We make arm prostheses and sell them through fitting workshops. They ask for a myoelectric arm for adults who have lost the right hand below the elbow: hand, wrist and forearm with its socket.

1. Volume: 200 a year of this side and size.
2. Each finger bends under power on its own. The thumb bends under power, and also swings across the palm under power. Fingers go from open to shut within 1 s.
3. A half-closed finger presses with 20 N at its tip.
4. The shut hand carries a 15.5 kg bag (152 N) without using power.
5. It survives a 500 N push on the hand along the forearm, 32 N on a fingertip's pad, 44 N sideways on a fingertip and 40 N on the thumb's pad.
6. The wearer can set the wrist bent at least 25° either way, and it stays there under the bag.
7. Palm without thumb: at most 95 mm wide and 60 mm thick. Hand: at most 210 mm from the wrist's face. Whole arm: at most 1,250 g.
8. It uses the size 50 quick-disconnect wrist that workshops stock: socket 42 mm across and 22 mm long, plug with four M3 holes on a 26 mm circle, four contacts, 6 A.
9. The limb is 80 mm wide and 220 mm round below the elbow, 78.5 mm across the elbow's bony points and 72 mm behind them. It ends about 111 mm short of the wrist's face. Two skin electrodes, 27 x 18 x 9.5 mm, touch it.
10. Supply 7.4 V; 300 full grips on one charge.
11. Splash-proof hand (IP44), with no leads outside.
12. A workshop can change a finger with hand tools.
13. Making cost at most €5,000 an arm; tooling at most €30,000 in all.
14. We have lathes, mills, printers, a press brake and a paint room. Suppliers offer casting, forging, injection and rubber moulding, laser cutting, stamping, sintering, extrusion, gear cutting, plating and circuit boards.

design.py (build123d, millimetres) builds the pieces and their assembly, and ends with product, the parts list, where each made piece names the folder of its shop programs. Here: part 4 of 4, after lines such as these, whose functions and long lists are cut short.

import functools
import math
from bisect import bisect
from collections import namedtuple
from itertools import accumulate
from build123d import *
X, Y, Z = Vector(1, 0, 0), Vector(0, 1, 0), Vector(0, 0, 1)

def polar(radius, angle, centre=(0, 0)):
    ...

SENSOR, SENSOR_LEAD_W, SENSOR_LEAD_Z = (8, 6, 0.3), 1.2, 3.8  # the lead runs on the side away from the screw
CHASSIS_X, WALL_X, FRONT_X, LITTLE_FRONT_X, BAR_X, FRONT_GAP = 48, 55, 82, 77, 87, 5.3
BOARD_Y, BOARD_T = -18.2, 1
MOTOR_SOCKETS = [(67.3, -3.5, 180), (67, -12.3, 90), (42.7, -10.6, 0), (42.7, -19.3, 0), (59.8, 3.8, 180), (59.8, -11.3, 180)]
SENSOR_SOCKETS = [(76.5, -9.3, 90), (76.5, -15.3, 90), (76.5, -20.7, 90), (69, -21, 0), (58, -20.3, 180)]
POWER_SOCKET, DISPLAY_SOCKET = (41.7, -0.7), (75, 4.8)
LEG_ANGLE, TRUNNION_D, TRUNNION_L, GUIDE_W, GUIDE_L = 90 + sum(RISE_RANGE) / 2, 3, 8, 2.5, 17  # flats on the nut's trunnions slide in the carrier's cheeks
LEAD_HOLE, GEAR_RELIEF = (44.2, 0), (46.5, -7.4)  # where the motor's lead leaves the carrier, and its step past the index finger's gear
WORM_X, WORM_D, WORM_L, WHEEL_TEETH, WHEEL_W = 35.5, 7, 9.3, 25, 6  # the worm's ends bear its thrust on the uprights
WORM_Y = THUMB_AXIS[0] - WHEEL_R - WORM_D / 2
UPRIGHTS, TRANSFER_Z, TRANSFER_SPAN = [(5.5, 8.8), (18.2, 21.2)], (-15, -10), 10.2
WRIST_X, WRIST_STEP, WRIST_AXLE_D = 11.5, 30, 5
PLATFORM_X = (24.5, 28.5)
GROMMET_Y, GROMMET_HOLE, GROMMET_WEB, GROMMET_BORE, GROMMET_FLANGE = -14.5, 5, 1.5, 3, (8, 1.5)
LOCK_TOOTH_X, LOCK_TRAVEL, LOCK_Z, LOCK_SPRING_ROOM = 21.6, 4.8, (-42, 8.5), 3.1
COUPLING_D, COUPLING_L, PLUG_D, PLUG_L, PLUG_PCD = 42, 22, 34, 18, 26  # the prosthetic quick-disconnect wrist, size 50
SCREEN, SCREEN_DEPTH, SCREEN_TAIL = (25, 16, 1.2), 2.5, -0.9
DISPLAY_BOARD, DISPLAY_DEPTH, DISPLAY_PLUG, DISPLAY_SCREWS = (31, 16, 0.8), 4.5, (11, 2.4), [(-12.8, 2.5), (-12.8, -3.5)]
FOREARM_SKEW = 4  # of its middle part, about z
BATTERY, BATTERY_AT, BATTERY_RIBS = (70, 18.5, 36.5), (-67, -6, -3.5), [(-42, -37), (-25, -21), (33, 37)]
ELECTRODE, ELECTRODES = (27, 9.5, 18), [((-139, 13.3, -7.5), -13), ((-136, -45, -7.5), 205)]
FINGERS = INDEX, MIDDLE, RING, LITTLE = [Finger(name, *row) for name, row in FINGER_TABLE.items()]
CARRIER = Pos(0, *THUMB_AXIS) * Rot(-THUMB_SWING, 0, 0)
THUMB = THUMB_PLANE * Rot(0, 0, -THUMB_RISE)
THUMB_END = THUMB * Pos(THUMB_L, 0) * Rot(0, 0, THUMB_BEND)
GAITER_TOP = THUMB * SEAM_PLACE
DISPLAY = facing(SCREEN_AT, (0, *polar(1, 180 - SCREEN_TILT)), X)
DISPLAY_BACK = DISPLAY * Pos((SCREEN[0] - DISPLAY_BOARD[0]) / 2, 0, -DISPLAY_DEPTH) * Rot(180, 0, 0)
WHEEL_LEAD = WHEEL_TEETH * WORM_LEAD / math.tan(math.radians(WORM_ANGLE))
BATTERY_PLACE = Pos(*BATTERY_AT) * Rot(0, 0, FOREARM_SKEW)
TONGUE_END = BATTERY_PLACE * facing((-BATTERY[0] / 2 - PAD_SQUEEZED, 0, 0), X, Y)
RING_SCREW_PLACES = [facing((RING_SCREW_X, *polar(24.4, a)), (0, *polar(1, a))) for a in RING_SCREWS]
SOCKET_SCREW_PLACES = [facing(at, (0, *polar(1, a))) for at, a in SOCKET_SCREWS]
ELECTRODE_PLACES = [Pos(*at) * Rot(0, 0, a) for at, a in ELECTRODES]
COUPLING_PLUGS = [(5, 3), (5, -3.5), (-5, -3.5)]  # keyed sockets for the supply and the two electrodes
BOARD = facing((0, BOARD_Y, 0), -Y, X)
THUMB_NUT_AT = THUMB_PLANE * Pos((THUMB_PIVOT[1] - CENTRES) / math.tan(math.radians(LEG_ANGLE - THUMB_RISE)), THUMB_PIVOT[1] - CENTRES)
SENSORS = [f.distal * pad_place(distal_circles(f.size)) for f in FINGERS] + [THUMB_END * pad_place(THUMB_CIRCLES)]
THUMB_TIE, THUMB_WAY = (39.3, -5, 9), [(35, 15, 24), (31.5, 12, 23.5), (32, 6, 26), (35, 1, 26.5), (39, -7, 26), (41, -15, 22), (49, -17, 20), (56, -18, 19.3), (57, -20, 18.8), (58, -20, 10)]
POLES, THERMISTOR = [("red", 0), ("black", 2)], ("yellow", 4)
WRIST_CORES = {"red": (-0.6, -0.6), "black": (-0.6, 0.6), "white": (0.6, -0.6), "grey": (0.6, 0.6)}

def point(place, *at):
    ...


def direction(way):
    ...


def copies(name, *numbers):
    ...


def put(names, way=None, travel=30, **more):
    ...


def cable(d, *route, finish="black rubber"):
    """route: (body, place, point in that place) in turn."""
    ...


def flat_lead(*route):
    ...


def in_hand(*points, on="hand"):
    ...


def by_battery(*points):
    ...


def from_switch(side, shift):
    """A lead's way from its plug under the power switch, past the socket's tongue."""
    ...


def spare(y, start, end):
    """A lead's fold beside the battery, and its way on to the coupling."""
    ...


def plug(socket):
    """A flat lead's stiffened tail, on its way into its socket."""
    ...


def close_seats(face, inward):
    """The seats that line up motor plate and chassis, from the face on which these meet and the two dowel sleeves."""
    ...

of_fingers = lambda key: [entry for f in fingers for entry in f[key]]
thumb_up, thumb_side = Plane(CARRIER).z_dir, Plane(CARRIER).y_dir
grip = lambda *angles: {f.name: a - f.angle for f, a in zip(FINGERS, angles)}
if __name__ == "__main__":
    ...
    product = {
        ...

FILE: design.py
        # Supply
        # - 7.4 V, 6 A peak: battery (with protection), power switch, contacts 1 and 2 of the coupling's slip ring, red and black wrist cores, J1 of the
        #   main board. The power switch is the stop: it cuts all drives. Screws and worm lock themselves, so there are no brakes.
        # - Charging: the charger in the power switch reads the battery's thermistor by the yellow core, and works from 0 to 45 C only.
        # - 3.3 V, 0.15 A: regulator U8 on the main board, for the radio controller, encoders, tip sensors and screen.
        # - Motors: bridges U2 to U7 at J2 to J7, limited to 0.75 A, the thumb's rotation to 0.65 A. Selector U9 reads their currents and can raise only one
        #   at a time to 2 A, so the digits tighten in turn and the battery gives 5.8 A at most. One flat lead a motor, 2.5 wide: two poles, 3.3 V, ground, two encoder channels.
        #   Its tail, 6.5 wide, goes into a 12-way flat-cable socket of 0.5 pitch, in which each pole has four contacts of 0.5 A.
        # - Homing, at 0.75 A: each finger opens onto its stop pin, the thumb onto the end of its nut's guide, and the carrier swings back onto the chassis.
        # - Tip sensors: two-core flat leads to the 4-way flat-cable sockets J8 to J12, analog inputs. Button: SW1 on the main board. Screen: flat lead with 3.3 V from J13 to the display board.
        # - Electrodes: a three-core lead each (7.4 V, ground, signal) to the coupling; contacts 3 and 4, white and grey wrist cores, J1, analog inputs.
        # - The forearm's leads have 110 to spare: they are plugged into the coupling before it goes in, and the socket draws out with its electrodes.
        "cables": [
            *[cable(1.3, *by_battery((-31, -BATTERY[1] / 2, 3 - k), (-34, -12 - k, 3 - k / 2)), *from_switch(-1, k)[::-1], finish=f"{colour} plastic") for colour, k in (*POLES, THERMISTOR)],
            *[cable(1.3, *from_switch(1, k), *spare(11.5 + k, -28, 18), *in_hand((-28.5, 6, 2.3 + 0.7 * k), (-COUPLING_L + 2, 4 + k, 3), on="forearm"), finish=f"{colour} plastic") for colour, k in POLES],
            *[cable(1.2, ("forearm", place, (side * ELECTRODE[0] / 2, 3, 0)), *by_battery((-40, side * 22, 2)), *spare(side * 16, -28, 18),
                    *in_hand((-28.5, y + side * 2, z), (-COUPLING_L + 2, y, z), on="forearm"), finish=f"{colour} plastic")
              for place, side, (y, z), colour in zip(ELECTRODE_PLACES, (1, -1), COUPLING_PLUGS[1:], ("white", "grey"))],
            *[cable(1.1, *in_hand((-3, y, z), (5, y, z), on="wrist"), *in_hand((WRIST_X, y - 1.5, z), (19, y - 11.5, z), (PLATFORM_X[0] - 1, y + GROMMET_Y, z), (PLATFORM_X[1], y + GROMMET_Y, z),
                    (POWER_SOCKET[0] - 4, BOARD_Y - 2, POWER_SOCKET[1] + 3.3 * z + 1.7 * y)), finish=f"{colour} plastic") for colour, (y, z) in WRIST_CORES.items()],
            *of_fingers("cables"),
            flat_lead(*[("carrier", CARRIER, p) for p in ((LEAD_HOLE[0], -5.4, LEAD_HOLE[1]), (LEAD_HOLE[0], -9.2, LEAD_HOLE[1]), (39.3, -9, 2), THUMB_TIE)], *in_hand(*THUMB_WAY), *plug(MOTOR_SOCKETS[4])),
            flat_lead(*in_hand((WORM_X, WORM_Y - TRANSFER_SPAN, 14), (36.5, -9, 17), *THUMB_WAY[5:], (60.5, -20.8, 7), (60, -20.8, 0)), *plug(MOTOR_SOCKETS[5])),
            # the thumb sensor's lead passes round the thumb's axle, where flexion hardly changes its length
            flat_lead(("thumb distal", SENSORS[4], (-SENSOR[0] / 2, 0, 0.2)), *[("thumb distal", THUMB_END, (x, y, -2.3)) for x, y in ((11, 6.8), (3.5, 9))],
                      *[("thumb proximal", THUMB, (x, y, -2.3)) for x, y in ((44, 0), (36, -8), (30, -3), (24, -8), (2, -3.5))], *[("carrier", CARRIER, (x, -2.3, z)) for x, z in ((48, 20), (39, 17.5))],
                      ("carrier", CARRIER, THUMB_TIE), *in_hand(*[(x - 0.5, y, z + 0.4) for x, y, z in THUMB_WAY], (57.5, -21, 7), (57.5, -21, -13)), *plug(SENSOR_SOCKETS[4])),
            flat_lead(*[("hand", DISPLAY_BACK, (SCREEN_TAIL, SCREEN[1] / 2 + y, z)) for y, z in ((0, -1.6), (0.5, -0.8), (0.5, 1), (-1.5, 1.7))]),
            # folded under the back cover, the screen's lead is long enough to be plugged in while that cover lies beside the hand
            flat_lead(*[("hand", DISPLAY_BACK, (DISPLAY_PLUG[0] + x, DISPLAY_PLUG[1], 1.6)) for x in (3, 6)],
                      *in_hand((80, -22, 9), (74, -23.8, 3), (72, -23.8, -17), (72, -23, -18.2), (72, -22.2, -17), (74, -22, 7), (75, -21, 9.3), (75, -19.9, 8.3)),
                      ("hand", BOARD, (*DISPLAY_SOCKET, BOARD_T + 0.5))),
        ],
        "drives": [
            *of_fingers("drives"),
            {"joint": "thumb", "by": ["Gear motor-5", "Gear motor shaft-5"], "rated": 1.1, "peak": 3.2, "speed": 60},  # 34 N at the tip
            {"joint": "thumb rotation", "by": ["Swing motor-1", "Swing motor shaft-1"], "rated": 0.5, "peak": 0.6, "speed": 90},
        ],
        "tools": [
            {"on": "Chassis-1", "at": point(Pos(85, 45, 0)), "payload_kg": 15.5},  # a bag, which hangs in the shut fingers on their self-locking screws
            # what the motors lift by themselves, an estimate: 2 kg on five digits
            *[{"on": on, "at": point(p), "payload_kg": 0.4} for on, p in zip([*copies("Distal", 1, 2, 3), "Little distal-1", "Thumb distal-1"], SENSORS)],
        ],
        # screws in metal go in with medium thread locker; lead screws, gears and pins are greased, and the holes across the finger nuts are packed with grease
        "order": [
            *of_fingers("order"),
            # the four finger drives are one cassette, which comes out of the chassis whole and is exchanged whole
            {"group": "motors", "steps": [
                put("Motor plate-1"), put(copies("Screw bush", 1, 2, 3, 4), X), *[put(copies("Gear motor", n) + copies("Gear motor shaft", n), X) for n in (1, 2, 3, 4)],
                put(copies("Motor screw", *range(1, 9)), -X), *[put(f"@{f.name} screw", X, 40) for f in FINGERS], put(copies("Finger gear", 1, 2, 3, 4), -X), put(copies("Finger pinion", 1, 2, 3, 4), -X)]},
            {"group": "thumb motor", "steps": [put("Thumb motor plate-1"), put("Screw bush-5", -X), put(["Gear motor-5", "Gear motor shaft-5"], -X), put(copies("Motor screw", 9, 10), X)]},
            {"group": "thumb screw", "steps": [put("Thumb lead screw-1"), put(["Thrust inner ring-5", "Thrust outer ring-5"], X)]},
            {"group": "thumb", "steps": [put("Thumb distal-1"), put("Thumb link-1", Plane(THUMB_END).y_dir), put("Thumb link pin-1", thumb_side), put("Tip sensor-5", Plane(SENSORS[4]).z_dir, 10),
                                         put("Thumb proximal-1", -Plane(THUMB).y_dir), put("Thumb joint pin-1", thumb_side)]},
            {"group": "carrier", "steps": [
                put("Thumb carrier-1"), put("Lead bush-1", -thumb_side), put("Thumb drive nut-1", thumb_up, turn={"at": point(THUMB_NUT_AT), "axis": direction(thumb_up), "angle": 90}),
                put("@thumb screw", X, 45), put("@thumb motor", X, 45), put("Finger gear-5", X), put("Finger pinion-5", X),
                put("Carrier cap-1", X), put(copies("Cap screw", 1, 2), X), put("Tolerance ring-1", -X), put("Worm wheel-1", -X), put("@thumb", -Plane(THUMB * Rot(0, 0, LEG_ANGLE)).x_dir),
                put(["Thumb axle-1", "Thumb ground pin-1"], thumb_side)]},
            {"group": "worm drive", "steps": [put("Worm bracket-1"), put("Worm bush-1", Z), put("Worm-1", X), put(["Swing motor-1", "Swing motor shaft-1"], -Z, 40)]},
            {"group": "platform", "steps": [
                put("Wrist platform-1"), put("Grommet-1", X), put("Carrier bush-1", X), put("Lock plate-1", X), put("Lock spring-1", X),
                put(copies("Bracket dowel", 1, 2), X), put("@worm drive", X), put(copies("Bracket screw", 1, 2, 3), X),
                put("@carrier", X, 22, lead=WHEEL_LEAD, at=point(CARRIER))]},
            {"group": "coupling", "steps": [put(["Coupling socket-1", "Coupling plug-1"]), put("O ring-1", -X), put("Wrist rotator-1", X), put(copies("Coupling screw", 1, 2, 3, 4), X)]},
            {"group": "main board", "steps": [put("Main board-1"), put(["Tactile switch-1", "Tactile plunger-1"], -Y)]},
            {"group": "back cover", "steps": [put("Back cover-1"), put("Window-1", Plane(DISPLAY).z_dir), put("Bezel-1", Plane(DISPLAY).z_dir),
                                              put("Screen-1", -Plane(DISPLAY).z_dir), put("Display board-1", -Plane(DISPLAY).z_dir),
                                              put(copies("Display screw", 1, 2), -Plane(DISPLAY).z_dir), put("Button-1", Y)]},
            {"group": "hand", "steps": [
                put("Chassis-1"), put("@motors", -X, 40), put(copies("Dowel sleeve", 1, 2), -X), put(copies("Plate screw", 1, 2), -X), put(copies("Knuckle gasket", 1, 2) + copies("Outer knuckle gasket", 1, 2), X),
                *[put(f"@{f.name}", X, 40) for f in FINGERS],  # its lead screw is turned to draw each finger home
                put(copies("Knuckle screw", *range(1, 9)), -Y), put(copies("Stop pin", 1, 2, 3, 4), -Y),
                put("@platform", -X, 50), put(copies("Wrist screw", 1, 2, 3, 4), -X, 40), put("@coupling", -X), put("Wrist axle-1", Z), put("Wrist axle-2", -Z),
                put("@main board", -Y), put(copies("Board screw", 1, 2, 3), -Y),
                put("Palm cover-1", Y, 60), put(copies("Cover screw", 1, 2, 3), Y, 15), put("Gaiter plate-1", Plane(GAITER_TOP).y_dir), put("Thumb gaiter-1", along="Thumb proximal-1"),
                # a bead of peelable, neutral-curing silicone fills the seam between the covers
                put("@back cover", -Y, 40), put(["Cover screw-4", *copies("Long cover screw", 1, 2)], -Y),
                put("Palm pad-1", Y), put("Release button-1", -Z), put("Wrist collar-1", along="Wrist rotator-1"),
                put("Thumb sleeve-1", along="Thumb proximal-1"), put("Thumb tip-1", Plane(THUMB_END).x_dir, 50)]},
            {"group": "socket", "steps": [put("Socket-1"), put("Battery pad-1", Plane(TONGUE_END).z_dir), *[put(f"Insert-{n}", Plane(p).z_dir) for n, p in enumerate(SOCKET_SCREW_PLACES, 1)],
                                          *[put(f"Electrode-{n}", Plane(p).y_dir) for n, p in enumerate(ELECTRODE_PLACES, 1)]]},
            put("Forearm shell-1"), put("Lamination ring-1", X), put("Battery-1", -Plane(BATTERY_PLACE).x_dir, 170), put("Power switch-1", Z),
            put("Switch nut-1", path=[direction((0, 0, -15)), direction((-80, -15, 0))]), put("@socket", Vector(polar(-1, FOREARM_SKEW + 1)), 100), put("@hand", X, 40),
            *[put(f"Forearm screw-{n}", Plane(p).z_dir, 15) for n, p in enumerate(RING_SCREW_PLACES + SOCKET_SCREW_PLACES, 1)],
        ],
        "show": [
            {"move": {**grip(0, 0, 0, 0), "thumb": -16, "thumb rotation": 0, "wrist flexion": 0, "wrist rotation": 0}, "seconds": 0.6},
            {"move": {"thumb rotation": 68}, "seconds": 0.7},
            {"move": {**grip(34, 34, 78, 78), "thumb": 12}, "seconds": 0.8},
            {"move": {**grip(0, 0, 0, 0), "thumb": -16}, "seconds": 0.7},
            {"move": {"thumb rotation": 10}, "seconds": 0.5},
            {"move": {**grip(58, 66, 78, 78), "thumb": 22}, "seconds": 0.8},
            {"move": {**grip(0, 66, 78, 78), "thumb": 0, "wrist lock": LOCK_TRAVEL}, "seconds": 0.6},
            {"move": {"wrist flexion": WRIST_STEP, "wrist rotation": 60}, "seconds": 0.8},
            {"move": {**{f.name: 0 for f in FINGERS}, "thumb rotation": 0, "wrist flexion": 0, "wrist rotation": 0}, "seconds": 0.8},
            {"move": {"wrist lock": 0}, "seconds": 0.2},
        ],
        "tolerances": {"Chassis": close_seats(CHASSIS_X, 1), "Motor plate": close_seats(CHASSIS_X, -1)},
        "stands": False,
        "mounted": ["Socket-1"],
        "carries": [{"on": ["Chassis-1"], "newtons": 152}],
        "spec": {
            "grams": 1100,  # an estimate: hand 600 g, forearm 500 g
            "volts": 7.4,
            "loads": [
                {"on": "Chassis-1", "newtons": 500, "way": direction(-X)},
                {"on": "Distal-1", "newtons": 44, "way": direction(-Z), "at": point(SENSORS[0])},
                {"on": "Distal-2", "newtons": 32, "way": direction(-Plane(SENSORS[1]).z_dir), "at": point(SENSORS[1])},
                {"on": "Thumb distal-1", "newtons": 40, "way": direction(-Plane(SENSORS[4]).z_dir), "at": point(SENSORS[4])},
            ],
        },
    }
